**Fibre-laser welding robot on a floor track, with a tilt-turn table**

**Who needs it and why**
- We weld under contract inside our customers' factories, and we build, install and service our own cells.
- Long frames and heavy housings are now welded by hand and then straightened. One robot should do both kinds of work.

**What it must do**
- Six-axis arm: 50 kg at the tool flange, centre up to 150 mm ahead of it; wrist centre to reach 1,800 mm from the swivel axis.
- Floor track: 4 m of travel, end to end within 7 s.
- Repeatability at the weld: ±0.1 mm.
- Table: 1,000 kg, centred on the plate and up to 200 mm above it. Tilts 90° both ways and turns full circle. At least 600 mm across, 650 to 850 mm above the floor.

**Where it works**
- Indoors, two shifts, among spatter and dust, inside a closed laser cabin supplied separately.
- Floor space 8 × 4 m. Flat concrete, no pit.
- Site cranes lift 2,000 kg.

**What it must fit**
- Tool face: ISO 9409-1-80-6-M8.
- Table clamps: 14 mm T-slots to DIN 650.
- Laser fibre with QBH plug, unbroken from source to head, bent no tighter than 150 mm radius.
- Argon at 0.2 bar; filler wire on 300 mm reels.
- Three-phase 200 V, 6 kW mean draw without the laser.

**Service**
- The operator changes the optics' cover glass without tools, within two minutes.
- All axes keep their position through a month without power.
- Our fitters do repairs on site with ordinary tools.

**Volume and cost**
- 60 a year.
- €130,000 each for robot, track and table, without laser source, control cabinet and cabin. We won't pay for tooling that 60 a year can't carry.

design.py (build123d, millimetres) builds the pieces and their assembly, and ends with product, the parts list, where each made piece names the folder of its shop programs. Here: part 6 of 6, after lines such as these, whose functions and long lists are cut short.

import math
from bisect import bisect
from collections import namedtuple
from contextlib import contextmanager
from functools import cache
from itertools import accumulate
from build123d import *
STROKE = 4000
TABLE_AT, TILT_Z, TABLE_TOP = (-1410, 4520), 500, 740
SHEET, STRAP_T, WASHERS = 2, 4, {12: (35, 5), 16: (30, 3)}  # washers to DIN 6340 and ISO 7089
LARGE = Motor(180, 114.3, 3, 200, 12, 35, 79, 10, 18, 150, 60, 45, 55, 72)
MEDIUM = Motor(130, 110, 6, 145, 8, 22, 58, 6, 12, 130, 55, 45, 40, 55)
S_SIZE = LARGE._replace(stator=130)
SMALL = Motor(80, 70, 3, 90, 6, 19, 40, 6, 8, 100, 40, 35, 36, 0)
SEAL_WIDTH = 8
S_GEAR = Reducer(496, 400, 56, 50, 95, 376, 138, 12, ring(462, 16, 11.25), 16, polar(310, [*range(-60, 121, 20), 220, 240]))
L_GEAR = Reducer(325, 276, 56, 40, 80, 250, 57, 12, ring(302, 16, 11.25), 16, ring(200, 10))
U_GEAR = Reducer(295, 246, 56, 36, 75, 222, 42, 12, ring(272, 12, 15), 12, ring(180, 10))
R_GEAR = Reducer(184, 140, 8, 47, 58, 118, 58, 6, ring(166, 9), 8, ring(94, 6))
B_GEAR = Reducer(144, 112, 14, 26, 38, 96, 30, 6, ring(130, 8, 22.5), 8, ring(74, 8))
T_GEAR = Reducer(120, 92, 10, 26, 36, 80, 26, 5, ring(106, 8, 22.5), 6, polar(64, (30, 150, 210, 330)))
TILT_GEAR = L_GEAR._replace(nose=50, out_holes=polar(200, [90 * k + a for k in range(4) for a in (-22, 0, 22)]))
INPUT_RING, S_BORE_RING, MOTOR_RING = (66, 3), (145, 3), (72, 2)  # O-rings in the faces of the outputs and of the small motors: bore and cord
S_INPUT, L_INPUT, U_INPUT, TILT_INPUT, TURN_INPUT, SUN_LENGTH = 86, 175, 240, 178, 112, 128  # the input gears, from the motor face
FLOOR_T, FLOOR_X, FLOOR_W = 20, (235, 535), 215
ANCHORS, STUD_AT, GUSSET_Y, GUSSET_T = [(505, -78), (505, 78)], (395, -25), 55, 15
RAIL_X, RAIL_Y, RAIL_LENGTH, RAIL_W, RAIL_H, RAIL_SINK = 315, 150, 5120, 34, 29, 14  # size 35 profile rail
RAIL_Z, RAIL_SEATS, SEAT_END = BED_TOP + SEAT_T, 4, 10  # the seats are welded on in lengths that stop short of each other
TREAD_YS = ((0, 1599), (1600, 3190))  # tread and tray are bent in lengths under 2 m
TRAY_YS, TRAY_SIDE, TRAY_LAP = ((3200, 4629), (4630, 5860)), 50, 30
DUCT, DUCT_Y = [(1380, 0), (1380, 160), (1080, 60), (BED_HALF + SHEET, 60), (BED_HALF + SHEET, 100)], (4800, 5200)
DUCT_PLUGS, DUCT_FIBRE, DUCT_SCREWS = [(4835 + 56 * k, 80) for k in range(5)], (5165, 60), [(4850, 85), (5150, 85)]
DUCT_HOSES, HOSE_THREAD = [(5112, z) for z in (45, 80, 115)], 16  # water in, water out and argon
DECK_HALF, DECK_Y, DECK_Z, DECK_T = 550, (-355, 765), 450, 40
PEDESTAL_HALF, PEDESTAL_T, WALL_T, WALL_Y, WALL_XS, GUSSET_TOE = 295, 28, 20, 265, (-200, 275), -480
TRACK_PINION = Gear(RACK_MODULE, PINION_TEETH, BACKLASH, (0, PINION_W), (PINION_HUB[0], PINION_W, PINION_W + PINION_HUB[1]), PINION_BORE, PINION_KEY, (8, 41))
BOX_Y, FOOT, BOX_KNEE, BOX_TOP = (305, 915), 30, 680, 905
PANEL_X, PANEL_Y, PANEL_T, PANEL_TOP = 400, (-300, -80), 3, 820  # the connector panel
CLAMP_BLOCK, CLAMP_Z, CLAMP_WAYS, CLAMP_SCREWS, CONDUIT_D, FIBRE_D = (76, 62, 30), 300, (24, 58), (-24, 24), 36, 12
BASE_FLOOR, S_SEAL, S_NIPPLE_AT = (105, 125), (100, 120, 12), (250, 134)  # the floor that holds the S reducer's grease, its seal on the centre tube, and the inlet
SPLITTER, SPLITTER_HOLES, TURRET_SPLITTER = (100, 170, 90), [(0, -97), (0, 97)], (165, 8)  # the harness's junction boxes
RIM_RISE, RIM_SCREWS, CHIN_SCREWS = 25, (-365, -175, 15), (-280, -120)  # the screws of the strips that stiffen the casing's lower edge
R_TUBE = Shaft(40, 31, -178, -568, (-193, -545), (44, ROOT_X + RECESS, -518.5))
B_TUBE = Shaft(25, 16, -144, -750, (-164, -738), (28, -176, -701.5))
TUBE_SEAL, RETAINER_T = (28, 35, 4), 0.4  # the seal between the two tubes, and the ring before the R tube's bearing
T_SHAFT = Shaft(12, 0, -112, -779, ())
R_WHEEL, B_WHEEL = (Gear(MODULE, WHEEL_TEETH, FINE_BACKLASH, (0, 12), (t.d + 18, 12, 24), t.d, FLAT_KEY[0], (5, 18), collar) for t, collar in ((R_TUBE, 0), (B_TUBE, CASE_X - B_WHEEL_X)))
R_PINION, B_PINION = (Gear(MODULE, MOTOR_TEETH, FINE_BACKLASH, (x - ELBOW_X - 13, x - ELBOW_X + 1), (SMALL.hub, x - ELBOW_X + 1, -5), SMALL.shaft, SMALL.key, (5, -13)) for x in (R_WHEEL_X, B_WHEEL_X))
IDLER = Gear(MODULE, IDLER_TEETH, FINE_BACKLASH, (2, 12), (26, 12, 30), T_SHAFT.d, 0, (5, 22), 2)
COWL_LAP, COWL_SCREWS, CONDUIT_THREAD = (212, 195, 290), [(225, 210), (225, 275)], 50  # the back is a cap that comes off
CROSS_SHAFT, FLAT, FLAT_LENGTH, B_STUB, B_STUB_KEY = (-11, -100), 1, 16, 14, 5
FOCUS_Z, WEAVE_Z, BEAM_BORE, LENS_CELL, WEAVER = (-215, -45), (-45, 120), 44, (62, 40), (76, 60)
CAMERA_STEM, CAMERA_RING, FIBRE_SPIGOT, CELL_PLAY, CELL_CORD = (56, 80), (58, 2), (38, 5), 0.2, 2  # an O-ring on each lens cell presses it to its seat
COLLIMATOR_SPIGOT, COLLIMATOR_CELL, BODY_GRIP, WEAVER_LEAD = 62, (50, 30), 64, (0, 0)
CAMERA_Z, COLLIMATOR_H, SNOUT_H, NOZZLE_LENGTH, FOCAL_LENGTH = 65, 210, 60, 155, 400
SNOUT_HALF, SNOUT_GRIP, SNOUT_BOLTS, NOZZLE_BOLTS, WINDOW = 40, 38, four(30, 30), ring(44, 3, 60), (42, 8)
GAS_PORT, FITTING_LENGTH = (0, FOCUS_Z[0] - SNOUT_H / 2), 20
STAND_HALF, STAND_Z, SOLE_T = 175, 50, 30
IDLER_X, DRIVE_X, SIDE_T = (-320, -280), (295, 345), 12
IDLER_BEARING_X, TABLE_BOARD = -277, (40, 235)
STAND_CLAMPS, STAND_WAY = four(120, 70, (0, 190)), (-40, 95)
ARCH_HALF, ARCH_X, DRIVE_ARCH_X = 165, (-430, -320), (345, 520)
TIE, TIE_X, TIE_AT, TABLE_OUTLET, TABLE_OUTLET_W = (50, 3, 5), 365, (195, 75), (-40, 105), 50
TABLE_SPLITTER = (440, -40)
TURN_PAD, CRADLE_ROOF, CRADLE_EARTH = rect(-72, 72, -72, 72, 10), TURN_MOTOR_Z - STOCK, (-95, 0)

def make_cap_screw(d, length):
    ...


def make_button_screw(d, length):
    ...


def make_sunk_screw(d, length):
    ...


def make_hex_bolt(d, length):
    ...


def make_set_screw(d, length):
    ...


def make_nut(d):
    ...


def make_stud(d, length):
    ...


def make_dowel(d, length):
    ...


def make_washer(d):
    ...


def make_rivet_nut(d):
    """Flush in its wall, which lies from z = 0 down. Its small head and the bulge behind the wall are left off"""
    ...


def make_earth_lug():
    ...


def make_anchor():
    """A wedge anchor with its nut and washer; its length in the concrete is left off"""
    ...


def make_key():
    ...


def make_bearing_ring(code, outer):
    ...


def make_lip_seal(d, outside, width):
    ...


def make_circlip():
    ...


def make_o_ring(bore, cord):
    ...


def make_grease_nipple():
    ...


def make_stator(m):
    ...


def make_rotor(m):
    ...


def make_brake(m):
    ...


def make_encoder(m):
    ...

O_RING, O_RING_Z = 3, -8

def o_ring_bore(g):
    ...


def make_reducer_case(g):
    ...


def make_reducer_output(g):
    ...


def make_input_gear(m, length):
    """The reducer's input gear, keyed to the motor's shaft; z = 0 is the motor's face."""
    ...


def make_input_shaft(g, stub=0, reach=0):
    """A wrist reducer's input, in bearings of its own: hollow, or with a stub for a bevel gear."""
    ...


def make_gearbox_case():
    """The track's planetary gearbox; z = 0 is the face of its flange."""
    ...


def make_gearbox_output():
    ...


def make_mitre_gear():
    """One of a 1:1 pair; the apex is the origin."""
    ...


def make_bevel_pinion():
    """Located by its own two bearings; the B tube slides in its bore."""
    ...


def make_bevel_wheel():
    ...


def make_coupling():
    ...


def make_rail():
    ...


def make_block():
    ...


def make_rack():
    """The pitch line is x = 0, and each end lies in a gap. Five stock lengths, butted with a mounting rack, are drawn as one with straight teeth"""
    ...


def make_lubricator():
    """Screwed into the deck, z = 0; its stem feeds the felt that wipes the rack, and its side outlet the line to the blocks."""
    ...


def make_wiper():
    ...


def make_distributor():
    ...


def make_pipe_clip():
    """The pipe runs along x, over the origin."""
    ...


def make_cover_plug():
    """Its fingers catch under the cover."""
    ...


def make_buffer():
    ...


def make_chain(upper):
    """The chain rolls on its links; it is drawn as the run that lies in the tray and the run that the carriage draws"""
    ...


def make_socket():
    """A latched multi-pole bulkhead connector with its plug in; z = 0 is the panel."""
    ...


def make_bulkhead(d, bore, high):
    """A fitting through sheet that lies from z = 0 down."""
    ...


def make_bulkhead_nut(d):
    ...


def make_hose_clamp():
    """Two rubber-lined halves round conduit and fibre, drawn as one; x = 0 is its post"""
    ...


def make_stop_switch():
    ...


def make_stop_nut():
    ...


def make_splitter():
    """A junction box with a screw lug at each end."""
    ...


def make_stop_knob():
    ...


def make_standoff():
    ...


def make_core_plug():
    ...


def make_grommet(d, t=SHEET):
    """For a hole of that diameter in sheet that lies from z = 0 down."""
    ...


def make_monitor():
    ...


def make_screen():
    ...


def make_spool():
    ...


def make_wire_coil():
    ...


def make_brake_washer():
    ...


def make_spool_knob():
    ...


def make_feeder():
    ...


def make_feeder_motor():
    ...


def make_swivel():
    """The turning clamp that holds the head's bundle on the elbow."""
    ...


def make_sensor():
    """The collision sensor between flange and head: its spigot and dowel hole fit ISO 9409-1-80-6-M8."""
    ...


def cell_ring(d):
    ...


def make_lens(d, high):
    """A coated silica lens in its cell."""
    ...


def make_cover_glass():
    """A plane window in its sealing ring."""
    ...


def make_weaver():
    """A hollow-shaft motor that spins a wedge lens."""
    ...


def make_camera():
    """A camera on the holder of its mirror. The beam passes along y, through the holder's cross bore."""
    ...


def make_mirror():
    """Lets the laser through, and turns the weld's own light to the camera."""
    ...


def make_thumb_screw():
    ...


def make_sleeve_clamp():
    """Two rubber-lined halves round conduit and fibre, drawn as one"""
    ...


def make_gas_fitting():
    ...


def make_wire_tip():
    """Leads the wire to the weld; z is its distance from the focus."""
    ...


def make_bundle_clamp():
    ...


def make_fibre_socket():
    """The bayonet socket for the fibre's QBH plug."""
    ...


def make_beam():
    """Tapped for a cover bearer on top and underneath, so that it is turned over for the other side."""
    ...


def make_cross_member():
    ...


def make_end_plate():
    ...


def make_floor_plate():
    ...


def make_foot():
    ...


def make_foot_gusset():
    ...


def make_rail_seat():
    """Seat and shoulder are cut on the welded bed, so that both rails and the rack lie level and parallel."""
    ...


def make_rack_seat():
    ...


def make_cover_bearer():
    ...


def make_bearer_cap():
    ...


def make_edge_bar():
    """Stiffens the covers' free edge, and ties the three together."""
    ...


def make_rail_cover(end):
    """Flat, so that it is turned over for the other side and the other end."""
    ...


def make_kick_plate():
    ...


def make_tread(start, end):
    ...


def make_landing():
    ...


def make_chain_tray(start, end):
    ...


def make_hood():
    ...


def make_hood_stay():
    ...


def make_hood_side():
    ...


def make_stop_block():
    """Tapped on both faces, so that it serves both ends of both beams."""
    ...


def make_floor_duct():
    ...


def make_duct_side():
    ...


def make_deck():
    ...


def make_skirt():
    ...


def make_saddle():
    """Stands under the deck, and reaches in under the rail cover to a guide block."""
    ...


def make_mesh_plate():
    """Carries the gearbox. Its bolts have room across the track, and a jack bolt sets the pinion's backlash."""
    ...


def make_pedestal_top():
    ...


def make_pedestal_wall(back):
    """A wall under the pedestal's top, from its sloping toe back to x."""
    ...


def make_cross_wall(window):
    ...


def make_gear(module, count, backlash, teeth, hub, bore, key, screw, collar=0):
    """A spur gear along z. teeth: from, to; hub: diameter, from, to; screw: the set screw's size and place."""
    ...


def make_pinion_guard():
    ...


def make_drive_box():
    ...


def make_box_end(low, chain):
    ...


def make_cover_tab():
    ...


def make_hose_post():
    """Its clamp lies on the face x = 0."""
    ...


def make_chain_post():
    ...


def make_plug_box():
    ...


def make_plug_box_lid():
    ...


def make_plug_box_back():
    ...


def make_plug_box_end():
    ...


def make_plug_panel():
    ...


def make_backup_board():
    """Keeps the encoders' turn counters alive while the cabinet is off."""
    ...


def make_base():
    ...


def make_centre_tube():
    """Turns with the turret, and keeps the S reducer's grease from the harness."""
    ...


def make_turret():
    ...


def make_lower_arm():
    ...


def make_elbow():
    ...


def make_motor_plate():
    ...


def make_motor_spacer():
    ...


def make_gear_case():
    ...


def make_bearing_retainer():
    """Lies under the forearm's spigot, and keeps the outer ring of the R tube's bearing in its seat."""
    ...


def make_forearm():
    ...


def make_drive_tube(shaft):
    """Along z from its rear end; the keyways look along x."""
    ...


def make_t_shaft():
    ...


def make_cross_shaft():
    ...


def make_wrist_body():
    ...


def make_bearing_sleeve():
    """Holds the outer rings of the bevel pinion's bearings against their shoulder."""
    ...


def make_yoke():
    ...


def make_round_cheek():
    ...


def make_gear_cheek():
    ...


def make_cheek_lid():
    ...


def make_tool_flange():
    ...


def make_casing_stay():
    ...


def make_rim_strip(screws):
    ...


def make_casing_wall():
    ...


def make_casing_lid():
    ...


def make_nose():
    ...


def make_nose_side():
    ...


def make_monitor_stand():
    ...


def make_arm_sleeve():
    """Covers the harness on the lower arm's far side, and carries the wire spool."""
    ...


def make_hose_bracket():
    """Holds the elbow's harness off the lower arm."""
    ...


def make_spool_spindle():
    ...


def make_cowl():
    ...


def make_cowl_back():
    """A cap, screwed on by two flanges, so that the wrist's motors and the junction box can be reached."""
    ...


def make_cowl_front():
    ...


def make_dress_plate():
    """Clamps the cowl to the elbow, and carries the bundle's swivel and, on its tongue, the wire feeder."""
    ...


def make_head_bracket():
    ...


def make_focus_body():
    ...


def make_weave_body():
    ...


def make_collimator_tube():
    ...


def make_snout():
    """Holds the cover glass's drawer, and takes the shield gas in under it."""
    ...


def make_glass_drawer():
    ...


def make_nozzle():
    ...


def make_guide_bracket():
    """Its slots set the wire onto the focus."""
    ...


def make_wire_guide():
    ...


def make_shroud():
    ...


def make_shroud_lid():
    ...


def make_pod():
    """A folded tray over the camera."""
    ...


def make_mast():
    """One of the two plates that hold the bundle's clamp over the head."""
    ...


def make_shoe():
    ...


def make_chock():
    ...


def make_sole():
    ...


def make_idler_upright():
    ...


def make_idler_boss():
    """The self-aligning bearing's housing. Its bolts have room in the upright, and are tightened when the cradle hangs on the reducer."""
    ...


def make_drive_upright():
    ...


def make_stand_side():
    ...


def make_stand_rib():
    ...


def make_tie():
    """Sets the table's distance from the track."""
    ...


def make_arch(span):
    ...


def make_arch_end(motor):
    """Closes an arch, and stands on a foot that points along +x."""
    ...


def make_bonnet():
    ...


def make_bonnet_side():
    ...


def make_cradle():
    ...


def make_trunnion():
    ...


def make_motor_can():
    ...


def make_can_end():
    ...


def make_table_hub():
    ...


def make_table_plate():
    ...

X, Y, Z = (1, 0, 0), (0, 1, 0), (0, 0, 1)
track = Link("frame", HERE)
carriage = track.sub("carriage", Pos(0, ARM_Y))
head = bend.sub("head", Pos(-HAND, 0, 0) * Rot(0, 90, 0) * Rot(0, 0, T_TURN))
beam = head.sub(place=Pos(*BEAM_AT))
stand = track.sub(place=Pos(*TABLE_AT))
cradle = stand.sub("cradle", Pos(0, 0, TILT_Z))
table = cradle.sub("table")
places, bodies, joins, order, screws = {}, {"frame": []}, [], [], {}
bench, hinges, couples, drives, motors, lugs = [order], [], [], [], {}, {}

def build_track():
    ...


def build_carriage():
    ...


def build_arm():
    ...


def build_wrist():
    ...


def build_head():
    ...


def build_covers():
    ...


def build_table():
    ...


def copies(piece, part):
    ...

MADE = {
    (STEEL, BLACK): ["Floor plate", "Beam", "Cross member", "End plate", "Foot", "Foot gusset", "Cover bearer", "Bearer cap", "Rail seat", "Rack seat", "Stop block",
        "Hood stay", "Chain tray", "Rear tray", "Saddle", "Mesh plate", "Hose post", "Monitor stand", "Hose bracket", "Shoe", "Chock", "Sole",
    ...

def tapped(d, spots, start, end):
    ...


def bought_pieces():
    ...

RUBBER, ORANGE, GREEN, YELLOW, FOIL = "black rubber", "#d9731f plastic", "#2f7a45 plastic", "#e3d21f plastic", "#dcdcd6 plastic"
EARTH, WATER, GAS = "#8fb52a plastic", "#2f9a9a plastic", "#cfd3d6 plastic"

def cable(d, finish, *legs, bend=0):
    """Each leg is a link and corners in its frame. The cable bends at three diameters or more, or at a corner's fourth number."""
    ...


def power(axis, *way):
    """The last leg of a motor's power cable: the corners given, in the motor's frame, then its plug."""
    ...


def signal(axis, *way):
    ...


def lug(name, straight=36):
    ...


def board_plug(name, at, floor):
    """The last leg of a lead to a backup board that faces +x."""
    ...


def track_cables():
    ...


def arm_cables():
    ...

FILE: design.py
def table_cables():
    (x, y), (way_y, way_z), top, (one, z), half = TABLE_SPLITTER, STAND_WAY, STAND_Z + SPLITTER[2], DUCT_PLUGS[0], SPLITTER[0] / 2
    leads = [cable(26, RUBBER, (track, (DUCT[0][0] - 22, one, z), (1280, one, z), (1125, one, 14), (160, one, 14), (160, 4400, 14), (0, 4400, 60), (-160, 4400, 14), (-560, 4400, 14)),
                   (stand, (770, -120, 20), (720, *TABLE_OUTLET), (x + half, *TABLE_OUTLET))),
             cable(13, ORANGE, (stand, (x + 19, 0, top)), power("tilt")),
             cable(7, GREEN, (stand, (x + 25, y, top), (x + 25, y, 330), (570, -20, 335)), signal("tilt")),
             cable(5, EARTH, (stand, (x + half, 20, 70), (508, 20, 70)), lug("table", 41)),
             cable(5, EARTH, (stand, (x - half, way_y, way_z - 25), (-400, way_y, way_z - 25), (-400, 0, TILT_Z + CRADLE_ROOF - 3.6)), lug("cradle"))]
    for d, finish, off, plug in ((11, ORANGE, 7, power("turn", (-95, 120, 70))), (7, GREEN, -7, signal("turn", (-110, 100, 120)))):
        leads.append(cable(d, finish, (stand, (x - half, way_y + 2 * off, way_z), (-385, way_y + 2 * off, way_z), (-385, -off, TILT_Z)), (cradle, (-105 + off, -off, -2)), plug))
    for name, gland in (("J1", 28), ("J3", -2), ("J2", -32)):
        leads.append(cable(4, RUBBER, (stand, (x - 30, gland, top), (x - 30, gland, top + 25), *board_plug(name, TABLE_BOARD, DRIVE_X[1] - PANEL_T))))
    return leads


def cables():
    return track_cables() + arm_cables() + table_cables()


SHOW = [{"move": {"track": -80, "S": -16, "L": 46, "U": 4, "B": 42}, "seconds": 1},
        {"move": {"track": -580}, "seconds": 1.2, "steady": True},
        {"move": {"track": -400, "S": -6, "L": 28, "U": 8, "B": 20, "tilt": 30}, "seconds": 0.7},
        {"move": {"S": -11, "L": 49, "U": 16, "R": -52, "B": 26, "T": -30}, "seconds": 0.7},
        {"move": {"turn": 360}, "seconds": 1.4, "steady": True},
        {"move": {"S": 0, "L": 10, "U": 10, "R": 0, "B": 0, "T": 0}, "seconds": 0.6},
        {"move": {"track": -2200, "S": 40, "L": 25, "tilt": 0}, "seconds": 1.2},
        {"move": {"track": 0, "S": 0, "L": 0, "U": 0}, "seconds": 1.2}]

if __name__ == "__main__":
    anchored = build_track()
    build_carriage()
    build_arm()
    build_wrist()
    build_head()
    build_covers()
    anchored += build_table()
    assembly = Compound(children=[
        *copies("Floor plate", make_floor_plate()),  # Floor plate
        *copies("Beam", make_beam()),  # Beam
        *copies("Cross member", make_cross_member()),  # Cross member
        *copies("End plate", make_end_plate()),  # End plate
        *copies("Foot", make_foot()),  # Foot
        *copies("Foot gusset", make_foot_gusset()),  # Foot gusset
        *copies("Cover bearer", make_cover_bearer()),  # Cover bearer
        *copies("Bearer cap", make_bearer_cap()),  # Bearer cap
        *copies("Edge bar", make_edge_bar()),  # Edge bar
        *copies("Hood stay", make_hood_stay()),  # Hood stay
        *copies("Rail seat", make_rail_seat()),  # Rail seat
        *copies("Rack seat", make_rack_seat()),  # Rack seat
        *copies("Stop block", make_stop_block()),  # Stop block
        *copies("Front tread", make_tread(*TREAD_YS[0])),  # Front tread
        *copies("Rear tread", make_tread(*TREAD_YS[1])),  # Rear tread
        *copies("Landing", make_landing()),  # Landing
        *copies("Chain tray", make_chain_tray(*TRAY_YS[0])),  # Chain tray
        *copies("Rear tray", make_chain_tray(*TRAY_YS[1])),  # Rear tray
        *copies("End cover", make_rail_cover(True)),  # End cover
        *copies("Rail cover", make_rail_cover(False)),  # Rail cover
        *copies("Kick plate", make_kick_plate()),  # Kick plate
        *copies("Hood", make_hood()),  # Hood
        *copies("Hood side", make_hood_side()),  # Hood side
        *copies("Floor duct", make_floor_duct()),  # Floor duct
        *copies("Duct side", make_duct_side()),  # Duct side
        *copies("Saddle", make_saddle()),  # Saddle
        *copies("Deck", make_deck()),  # Deck
        *copies("Skirt", make_skirt()),  # Skirt
        *copies("Cross wall", make_cross_wall(False)),  # Cross wall
        *copies("Window wall", make_cross_wall(True)),  # Window wall
        *copies("Pedestal wall", make_pedestal_wall(PEDESTAL_HALF - 5)),  # Pedestal wall
        *copies("Pedestal gusset", make_pedestal_wall(WALL_XS[0] - WALL_T / 2)),  # Pedestal gusset
        *copies("Pedestal top", make_pedestal_top()),  # Pedestal top
        *copies("Track pinion", make_gear(*TRACK_PINION)),  # Track pinion
        *copies("Chain post", make_chain_post()),  # Chain post
        *copies("Mesh plate", make_mesh_plate()),  # Mesh plate
        *copies("Hose post", make_hose_post()),  # Hose post
        *copies("Cover tab", make_cover_tab()),  # Cover tab
        *copies("Pinion guard", make_pinion_guard()),  # Pinion guard
        *copies("Drive box", make_drive_box()),  # Drive box
        *copies("Box front", make_box_end(DECK_Z + 5, False)),  # Box front
        *copies("Box back", make_box_end(BOX_KNEE, True)),  # Box back
        *copies("Plug panel", make_plug_panel()),  # Plug panel
        *copies("Backup board", make_backup_board()),  # Backup board
        *copies("Plug box", make_plug_box()),  # Plug box
        *copies("Plug box back", make_plug_box_back()),  # Plug box back
        *copies("Plug box end", make_plug_box_end()),  # Plug box end
        *copies("Plug box lid", make_plug_box_lid()),  # Plug box lid
        *copies("Base", make_base()),  # Base
        *copies("Centre tube", make_centre_tube()),  # Centre tube
        *copies("Turret", make_turret()),  # Turret
        *copies("Lower arm", make_lower_arm()),  # Lower arm
        *copies("Elbow", make_elbow()),  # Elbow
        *copies("Motor plate", make_motor_plate()),  # Motor plate
        *copies("Motor spacer", make_motor_spacer()),  # Motor spacer
        *copies("Gear case", make_gear_case()),  # Gear case
        *copies("Bearing retainer", make_bearing_retainer()),  # Bearing retainer
        *copies("Forearm", make_forearm()),  # Forearm
        *copies("R pinion", make_gear(*R_PINION)),  # R pinion
        *copies("B pinion", make_gear(*B_PINION)),  # B pinion
        *copies("R wheel", make_gear(*R_WHEEL)),  # R wheel
        *copies("B wheel", make_gear(*B_WHEEL)),  # B wheel
        *copies("R tube", make_drive_tube(R_TUBE)),  # R tube
        *copies("B tube", make_drive_tube(B_TUBE)),  # B tube
        *copies("T shaft", make_t_shaft()),  # T shaft
        *copies("Wrist body", make_wrist_body()),  # Wrist body
        *copies("Bearing sleeve", make_bearing_sleeve()),  # Bearing sleeve
        *copies("Yoke", make_yoke()),  # Yoke
        *copies("Round cheek", make_round_cheek()),  # Round cheek
        *copies("Gear cheek", make_gear_cheek()),  # Gear cheek
        *copies("Cheek lid", make_cheek_lid()),  # Cheek lid
        *copies("Cross shaft", make_cross_shaft()),  # Cross shaft
        *copies("Idler gear", make_gear(*IDLER)),  # Idler gear
        *copies("Tool flange", make_tool_flange()),  # Tool flange
        *copies("Head bracket", make_head_bracket()),  # Head bracket
        *copies("Focus body", make_focus_body()),  # Focus body
        *copies("Weave body", make_weave_body()),  # Weave body
        *copies("Collimator tube", make_collimator_tube()),  # Collimator tube
        *copies("Snout", make_snout()),  # Snout
        *copies("Glass drawer", make_glass_drawer()),  # Glass drawer
        *copies("Nozzle", make_nozzle()),  # Nozzle
        *copies("Guide bracket", make_guide_bracket()),  # Guide bracket
        *copies("Wire guide", make_wire_guide()),  # Wire guide
        *copies("Shroud", make_shroud()),  # Shroud
        *copies("Shroud lid", make_shroud_lid()),  # Shroud lid
        *copies("Pod", make_pod()),  # Pod
        *copies("Mast", make_mast()),  # Mast
        *copies("Casing stay", make_casing_stay()),  # Casing stay
        *copies("Casing lid", make_casing_lid()),  # Casing lid
        *copies("Casing wall", make_casing_wall()),  # Casing wall
        *copies("Wall strip", make_rim_strip(RIM_SCREWS)),  # Wall strip
        *copies("Chin strip", make_rim_strip(CHIN_SCREWS)),  # Chin strip
        *copies("Nose", make_nose()),  # Nose
        *copies("Nose side", make_nose_side()),  # Nose side
        *copies("Monitor stand", make_monitor_stand()),  # Monitor stand
        *copies("Arm sleeve", make_arm_sleeve()),  # Arm sleeve
        *copies("Hose bracket", make_hose_bracket()),  # Hose bracket
        *copies("Spool spindle", make_spool_spindle()),  # Spool spindle
        *copies("Cowl", make_cowl()),  # Cowl
        *copies("Cowl back", make_cowl_back()),  # Cowl back
        *copies("Cowl front", make_cowl_front()),  # Cowl front
        *copies("Dress plate", make_dress_plate()),  # Dress plate
        *copies("Shoe", make_shoe()),  # Shoe
        *copies("Chock", make_chock()),  # Chock
        *copies("Sole", make_sole()),  # Sole
        *copies("Idler upright", make_idler_upright()),  # Idler upright
        *copies("Drive upright", make_drive_upright()),  # Drive upright
        *copies("Idler boss", make_idler_boss()),  # Idler boss
        *copies("Stand side", make_stand_side()),  # Stand side
        *copies("Stand rib", make_stand_rib()),  # Stand rib
        *copies("Tie", make_tie()),  # Tie
        *copies("Cradle", make_cradle()),  # Cradle
        *copies("Motor can", make_motor_can()),  # Motor can
        *copies("Can end", make_can_end()),  # Can end
        *copies("Trunnion", make_trunnion()),  # Trunnion
        *copies("Table hub", make_table_hub()),  # Table hub
        *copies("Table plate", make_table_plate()),  # Table plate
        *copies("Idler arch", make_arch(ARCH_X)),  # Idler arch
        *copies("Idler end", make_arch_end(False)),  # Idler end
        *copies("Drive arch", make_arch(DRIVE_ARCH_X)),  # Drive arch
        *copies("Drive end", make_arch_end(True)),  # Drive end
        *copies("Bonnet", make_bonnet()),  # Bonnet
        *copies("Bonnet side", make_bonnet_side()),  # Bonnet side
        *copies("Anchor", make_anchor()),  # Anchor
        *copies("Foot stud", make_stud(20, 85)),  # Foot stud
        *copies("Foot nut", make_nut(20)),  # Foot nut
        *copies("Nut M5", make_nut(5)),  # Nut M5
        *copies("Grommet 24", make_grommet(24)),  # Grommet 24
        *copies("Grommet 36", make_grommet(36)),  # Grommet 36
        *copies("Grommet 48", make_grommet(48, STRAP_T)),  # Grommet 48
        *copies("Washer M16", make_washer(16)),  # Washer M16
        *copies("Washer M12", make_washer(12)),  # Washer M12
        *copies("Rivet nut M4", make_rivet_nut(4)),  # Rivet nut M4
        *copies("Rivet nut M6", make_rivet_nut(6)),  # Rivet nut M6
        *copies("Earth lug", make_earth_lug()),  # Earth lug
        *copies("Grommet 64", make_grommet(64)),  # Grommet 64
        *copies("Rail", make_rail()),  # Rail
        *copies("Rack", make_rack()),  # Rack
        *copies("Lubricator", make_lubricator()),  # Lubricator
        *copies("Felt wiper", make_wiper()),  # Felt wiper
        *copies("Distributor", make_distributor()),  # Distributor
        *copies("Pipe clip", make_pipe_clip()),  # Pipe clip
        *copies("Cover plug", make_cover_plug()),  # Cover plug
        *copies("Hose clamp", make_hose_clamp()),  # Hose clamp
        *copies("Hose fitting", make_bulkhead(HOSE_THREAD, 6, 35)),  # Hose fitting
        *copies("Hose nut", make_bulkhead_nut(HOSE_THREAD)),  # Hose nut
        *copies("Guide block", make_block()),  # Guide block
        *copies("Buffer", make_buffer()),  # Buffer
        *copies("Chain lower run", make_chain(False)),  # Chain lower run
        *copies("Chain upper run", make_chain(True)),  # Chain upper run
        *copies("Splitter", make_splitter()),  # Splitter
        *copies("Stop nut", make_stop_nut()),  # Stop nut
        *copies("Socket", make_socket()),  # Socket
        *copies("Stop switch", make_stop_switch()),  # Stop switch
        *copies("Stop knob", make_stop_knob()),  # Stop knob
        *copies("Standoff", make_standoff()),  # Standoff
        *copies("Gearbox case", make_gearbox_case()),  # Gearbox case
        *copies("Gearbox output", make_gearbox_output()),  # Gearbox output
        *copies("Gearbox sun", make_input_gear(MEDIUM, SUN_LENGTH)),  # Gearbox sun
        *copies("S stator", make_stator(S_SIZE)),  # S stator
        *copies("S rotor", make_rotor(S_SIZE)),  # S rotor
        *copies("S brake", make_brake(S_SIZE)),  # S brake
        *copies("S encoder", make_encoder(S_SIZE)),  # S encoder
        *copies("L stator", make_stator(LARGE)),  # L stator
        *copies("L rotor", make_rotor(LARGE)),  # L rotor
        *copies("L brake", make_brake(LARGE)),  # L brake
        *copies("L encoder", make_encoder(LARGE)),  # L encoder
        *copies("Tilt stator", make_stator(LARGE)),  # Tilt stator
        *copies("Tilt rotor", make_rotor(LARGE)),  # Tilt rotor
        *copies("Tilt brake", make_brake(LARGE)),  # Tilt brake
        *copies("Tilt encoder", make_encoder(LARGE)),  # Tilt encoder
        *copies("Medium stator", make_stator(MEDIUM)),  # Medium stator
        *copies("Medium rotor", make_rotor(MEDIUM)),  # Medium rotor
        *copies("Medium brake", make_brake(MEDIUM)),  # Medium brake
        *copies("Medium encoder", make_encoder(MEDIUM)),  # Medium encoder
        *copies("Small stator", make_stator(SMALL)),  # Small stator
        *copies("Small rotor", make_rotor(SMALL)),  # Small rotor
        *copies("Small brake", make_brake(SMALL)),  # Small brake
        *copies("Small encoder", make_encoder(SMALL)),  # Small encoder
        *copies("Lip seal 55", make_lip_seal(LARGE.hub, LARGE.seal, SEAL_WIDTH)),  # Lip seal 55
        *copies("Lip seal 40", make_lip_seal(MEDIUM.hub, MEDIUM.seal, SEAL_WIDTH)),  # Lip seal 40
        *copies("Lip seal 100", make_lip_seal(*S_SEAL)),  # Lip seal 100
        *copies("Lip seal 28", make_lip_seal(*TUBE_SEAL)),  # Lip seal 28
        *copies("O-ring 66x3", make_o_ring(*INPUT_RING)),  # O-ring 66x3
        *copies("O-ring 145x3", make_o_ring(*S_BORE_RING)),  # O-ring 145x3
        *copies("O-ring 72x2", make_o_ring(*MOTOR_RING)),  # O-ring 72x2
        *copies("O-ring 58x2", make_o_ring(*CAMERA_RING)),  # O-ring 58x2
        *copies("O-ring 54x2", make_o_ring(*cell_ring(LENS_CELL[0]))),  # O-ring 54x2
        *copies("O-ring 42x2", make_o_ring(*cell_ring(COLLIMATOR_CELL[0]))),  # O-ring 42x2
        *copies("Tilt reducer case", make_reducer_case(TILT_GEAR)),  # Tilt reducer case
        *copies("Tilt reducer output", make_reducer_output(TILT_GEAR)),  # Tilt reducer output
        *copies("Table reducer case", make_reducer_case(U_GEAR)),  # Table reducer case
        *copies("Table reducer output", make_reducer_output(U_GEAR)),  # Table reducer output
        *copies("S reducer case", make_reducer_case(S_GEAR)),  # S reducer case
        *copies("S reducer output", make_reducer_output(S_GEAR)),  # S reducer output
        *copies("S input gear", make_input_gear(LARGE, S_INPUT)),  # S input gear
        *copies("O-ring 400", make_o_ring(o_ring_bore(S_GEAR), O_RING)),  # O-ring 400
        *copies("L reducer case", make_reducer_case(L_GEAR)),  # L reducer case
        *copies("L reducer output", make_reducer_output(L_GEAR)),  # L reducer output
        *copies("L input gear", make_input_gear(LARGE, L_INPUT)),  # L input gear
        *copies("O-ring 276", make_o_ring(o_ring_bore(L_GEAR), O_RING)),  # O-ring 276
        *copies("U reducer case", make_reducer_case(U_GEAR)),  # U reducer case
        *copies("U reducer output", make_reducer_output(U_GEAR)),  # U reducer output
        *copies("U input gear", make_input_gear(MEDIUM, U_INPUT)),  # U input gear
        *copies("O-ring 246", make_o_ring(o_ring_bore(U_GEAR), O_RING)),  # O-ring 246
        *copies("R reducer case", make_reducer_case(R_GEAR)),  # R reducer case
        *copies("R reducer output", make_reducer_output(R_GEAR)),  # R reducer output
        *copies("B reducer case", make_reducer_case(B_GEAR)),  # B reducer case
        *copies("B reducer output", make_reducer_output(B_GEAR)),  # B reducer output
        *copies("T reducer case", make_reducer_case(T_GEAR)),  # T reducer case
        *copies("T reducer output", make_reducer_output(T_GEAR)),  # T reducer output
        *copies("Tilt input gear", make_input_gear(LARGE, TILT_INPUT)),  # Tilt input gear
        *copies("Turn input gear", make_input_gear(MEDIUM, TURN_INPUT)),  # Turn input gear
        *copies("R reducer input", make_input_shaft(R_GEAR)),  # R reducer input
        *copies("B reducer input", make_input_shaft(B_GEAR, B_STUB, 30)),  # B reducer input
        *copies("T reducer input", make_input_shaft(T_GEAR, T_SHAFT.d, 29)),  # T reducer input
        *copies("Mitre gear", make_mitre_gear()),  # Mitre gear
        *copies("Bevel pinion", make_bevel_pinion()),  # Bevel pinion
        *copies("Circlip", make_circlip()),  # Circlip
        *copies("Bevel wheel", make_bevel_wheel()),  # Bevel wheel
        *copies("Coupling", make_coupling()),  # Coupling
        *copies("Key", make_key()),  # Key

        *copies("Grease nipple", make_grease_nipple()),  # Grease nipple
        *copies("Grease plug", make_set_screw(8, 8)),  # Grease plug
        *copies("Core plug", make_core_plug()),  # Core plug
        *copies("Bearing 6801 inner", make_bearing_ring("6801", False)),  # Bearing 6801 inner
        *copies("Bearing 6801 outer", make_bearing_ring("6801", True)),  # Bearing 6801 outer
        *copies("Bearing 6901 inner", make_bearing_ring("6901", False)),  # Bearing 6901 inner
        *copies("Bearing 6901 outer", make_bearing_ring("6901", True)),  # Bearing 6901 outer
        *copies("Bearing 6805 inner", make_bearing_ring("6805", False)),  # Bearing 6805 inner
        *copies("Bearing 6805 outer", make_bearing_ring("6805", True)),  # Bearing 6805 outer
        *copies("Bearing 6907 inner", make_bearing_ring("6907", False)),  # Bearing 6907 inner
        *copies("Bearing 6907 outer", make_bearing_ring("6907", True)),  # Bearing 6907 outer
        *copies("Bearing 6808 inner", make_bearing_ring("6808", False)),  # Bearing 6808 inner
        *copies("Bearing 6808 outer", make_bearing_ring("6808", True)),  # Bearing 6808 outer
        *copies("Bearing 2214 inner", make_bearing_ring("2214", False)),  # Bearing 2214 inner
        *copies("Bearing 2214 outer", make_bearing_ring("2214", True)),  # Bearing 2214 outer
        *copies("Collision sensor", make_sensor()),  # Collision sensor
        *copies("Focus lens", make_lens(*LENS_CELL)),  # Focus lens
        *copies("Collimator lens", make_lens(*COLLIMATOR_CELL)),  # Collimator lens
        *copies("Cover glass", make_cover_glass()),  # Cover glass
        *copies("Weaver", make_weaver()),  # Weaver
        *copies("Camera", make_camera()),  # Camera
        *copies("Camera mirror", make_mirror()),  # Camera mirror
        *copies("Thumb screw", make_thumb_screw()),  # Thumb screw
        *copies("Sleeve clamp", make_sleeve_clamp()),  # Sleeve clamp
        *copies("Conduit fitting", make_bulkhead(CONDUIT_THREAD, CONDUIT_D + 1, 18)),  # Conduit fitting
        *copies("Conduit nut", make_bulkhead_nut(CONDUIT_THREAD)),  # Conduit nut
        *copies("Fibre socket", make_fibre_socket()),  # Fibre socket
        *copies("Gas fitting", make_gas_fitting()),  # Gas fitting
        *copies("Wire tip", make_wire_tip()),  # Wire tip
        *copies("Brake washer", make_brake_washer()),  # Brake washer
        *copies("Bundle clamp", make_bundle_clamp()),  # Bundle clamp
        *copies("Monitor", make_monitor()),  # Monitor
        *copies("Screen", make_screen()),  # Screen
        *copies("Spool", make_spool()),  # Spool
        *copies("Wire coil", make_wire_coil()),  # Wire coil
        *copies("Spool knob", make_spool_knob()),  # Spool knob
        *copies("Swivel", make_swivel()),  # Swivel
        *copies("Feeder", make_feeder()),  # Feeder
        *copies("Feeder motor", make_feeder_motor()),  # Feeder motor
        *copies("Bolt M12x45", make_hex_bolt(12, 45)),  # Bolt M12x45
        *copies("Bolt M12x100", make_hex_bolt(12, 100)),  # Bolt M12x100
        *copies("Bolt M16x45", make_hex_bolt(16, 45)),  # Bolt M16x45
        *copies("Bolt M16x50", make_hex_bolt(16, 50)),  # Bolt M16x50
        *copies("Bolt M16x70", make_hex_bolt(16, 70)),  # Bolt M16x70
        *copies("Button screw M4x10", make_button_screw(4, 10)),  # Button screw M4x10
        *copies("Button screw M5x8", make_button_screw(5, 8)),  # Button screw M5x8
        *copies("Button screw M5x12", make_button_screw(5, 12)),  # Button screw M5x12
        *copies("Button screw M6x12", make_button_screw(6, 12)),  # Button screw M6x12
        *copies("Button screw M8x16", make_button_screw(8, 16)),  # Button screw M8x16
        *copies("Dowel 5x20", make_dowel(5, 20)),  # Dowel 5x20
        *copies("Dowel 6x16", make_dowel(6, 16)),  # Dowel 6x16
        *copies("Dowel 8x18", make_dowel(8, 18)),  # Dowel 8x18
        *copies("Dowel 8x30", make_dowel(8, 30)),  # Dowel 8x30
        *copies("Dowel 8x50", make_dowel(8, 50)),  # Dowel 8x50
        *copies("Dowel 12x50", make_dowel(12, 50)),  # Dowel 12x50
        *copies("Dowel 16x32", make_dowel(16, 32)),  # Dowel 16x32
        *copies("Screw M3x8", make_cap_screw(3, 8)),  # Screw M3x8
        *copies("Screw M4x10", make_cap_screw(4, 10)),  # Screw M4x10
        *copies("Screw M4x14", make_cap_screw(4, 14)),  # Screw M4x14
        *copies("Screw M5x12", make_cap_screw(5, 12)),  # Screw M5x12
        *copies("Screw M5x20", make_cap_screw(5, 20)),  # Screw M5x20
        *copies("Screw M5x35", make_cap_screw(5, 35)),  # Screw M5x35
        *copies("Screw M5x50", make_cap_screw(5, 50)),  # Screw M5x50
        *copies("Screw M5x75", make_cap_screw(5, 75)),  # Screw M5x75
        *copies("Screw M6x10", make_cap_screw(6, 10)),  # Screw M6x10
        *copies("Screw M6x12", make_cap_screw(6, 12)),  # Screw M6x12
        *copies("Screw M6x14", make_cap_screw(6, 14)),  # Screw M6x14
        *copies("Screw M6x16", make_cap_screw(6, 16)),  # Screw M6x16
        *copies("Screw M6x20", make_cap_screw(6, 20)),  # Screw M6x20
        *copies("Screw M6x25", make_cap_screw(6, 25)),  # Screw M6x25
        *copies("Screw M6x30", make_cap_screw(6, 30)),  # Screw M6x30
        *copies("Screw M6x40", make_cap_screw(6, 40)),  # Screw M6x40
        *copies("Screw M6x85", make_cap_screw(6, 85)),  # Screw M6x85
        *copies("Screw M8x12", make_cap_screw(8, 12)),  # Screw M8x12
        *copies("Screw M8x20", make_cap_screw(8, 20)),  # Screw M8x20
        *copies("Screw M8x25", make_cap_screw(8, 25)),  # Screw M8x25
        *copies("Screw M8x30", make_cap_screw(8, 30)),  # Screw M8x30
        *copies("Screw M8x35", make_cap_screw(8, 35)),  # Screw M8x35
        *copies("Screw M8x60", make_cap_screw(8, 60)),  # Screw M8x60
        *copies("Screw M8x70", make_cap_screw(8, 70)),  # Screw M8x70
        *copies("Screw M8x75", make_cap_screw(8, 75)),  # Screw M8x75
        *copies("Screw M8x80", make_cap_screw(8, 80)),  # Screw M8x80
        *copies("Screw M8x90", make_cap_screw(8, 90)),  # Screw M8x90
        *copies("Sunk screw M8x110", make_sunk_screw(8, 110)),  # Sunk screw M8x110
        *copies("Screw M10x30", make_cap_screw(10, 30)),  # Screw M10x30
        *copies("Screw M10x40", make_cap_screw(10, 40)),  # Screw M10x40
        *copies("Screw M10x100", make_cap_screw(10, 100)),  # Screw M10x100
        *copies("Screw M12x30", make_cap_screw(12, 30)),  # Screw M12x30
        *copies("Screw M12x40", make_cap_screw(12, 40)),  # Screw M12x40
        *copies("Screw M12x50", make_cap_screw(12, 50)),  # Screw M12x50
        *copies("Screw M12x55", make_cap_screw(12, 55)),  # Screw M12x55
        *copies("Screw M12x60", make_cap_screw(12, 60)),  # Screw M12x60
        *copies("Screw M12x65", make_cap_screw(12, 65)),  # Screw M12x65
        *copies("Screw M16x40", make_cap_screw(16, 40)),  # Screw M16x40
        *copies("Screw M16x50", make_cap_screw(16, 50)),  # Screw M16x50
        *copies("Screw M16x60", make_cap_screw(16, 60)),  # Screw M16x60
        *copies("Screw M20x65", make_cap_screw(20, 65)),  # Screw M20x65
        *copies("Set screw M4x6", make_set_screw(4, 6)),  # Set screw M4x6
        *copies("Set screw M5x8", make_set_screw(5, 8)),  # Set screw M5x8
        *copies("Set screw M6x8", make_set_screw(6, 8)),  # Set screw M6x8
        *copies("Set screw M8x10", make_set_screw(8, 10)),  # Set screw M8x10
    ])
    product = {
        "name": "Fibre-laser welding robot on a floor track, with tilt-turn table",
        "yearly": 60,
        "pieces": {**{name: {"folder": name.lower().replace(" ", "_"), "material": material, "finish": finish} for (material, finish), names in MADE.items() for name in names}, **bought_pieces()},
        "bodies": bodies,
        "joins": joins,
        # The ranges are each axis's own; the controller's zones keep the arm out of itself, the table and the track. The cabin guards them all.
        "joints": [{"name": "track", "type": "slide", "on": "frame", "moves": "carriage", "at": carriage.point(RAIL_X, 0, RAIL_Z), "axis": Y, "range": [-STROKE, 0]},
                   *sorted(hinges, key=lambda j: "range" not in j)],
        "stops": [{"joint": "track", "at": 0, "between": ["Saddle-7", "Buffer-1"]}, {"joint": "track", "at": -STROKE, "between": ["Saddle-1", "Buffer-3"]}],
        "couples": couples,
        "drives": drives,
        "tools": [{"on": "Tool flange-1", "at": head.point(0, 0, 0), "payload_kg": 50}, {"on": "Table plate-1", "at": table.point(0, 0, TABLE_TOP - TILT_Z), "payload_kg": 1000}],
        "carries": [{"on": ["Table plate-1"], "newtons": 9810}],
        "cables": cables(),
        "order": order,
        "show": SHOW,
        "tolerances": {"together": [["Table hub", "Table plate"]]},
        "stands": False,
        "mounted": anchored,
        # The mass is an estimate: the arm's 845 kg, and bed, carriage, head and table by their sizes. The watts are the mean draw, without the laser
        "spec": {"grams": 3500000, "volts": 200, "watts": 6000, "mates": [["Tool flange-1", "PCD 80"]],
                 "flows": [{"of": "argon", "bar": 0.2, "in": beam.point(SNOUT_HALF + FITTING_LENGTH - 2, *GAS_PORT), "out": beam.point(0, 0, FOCUS_Z[0] - SNOUT_H - NOZZLE_LENGTH + 2), "bore": 4}]},
    }
    product["pieces"]["Floor plate"]["threads"] = tapped(20, [STUD_AT], FLOOR_T, 0)
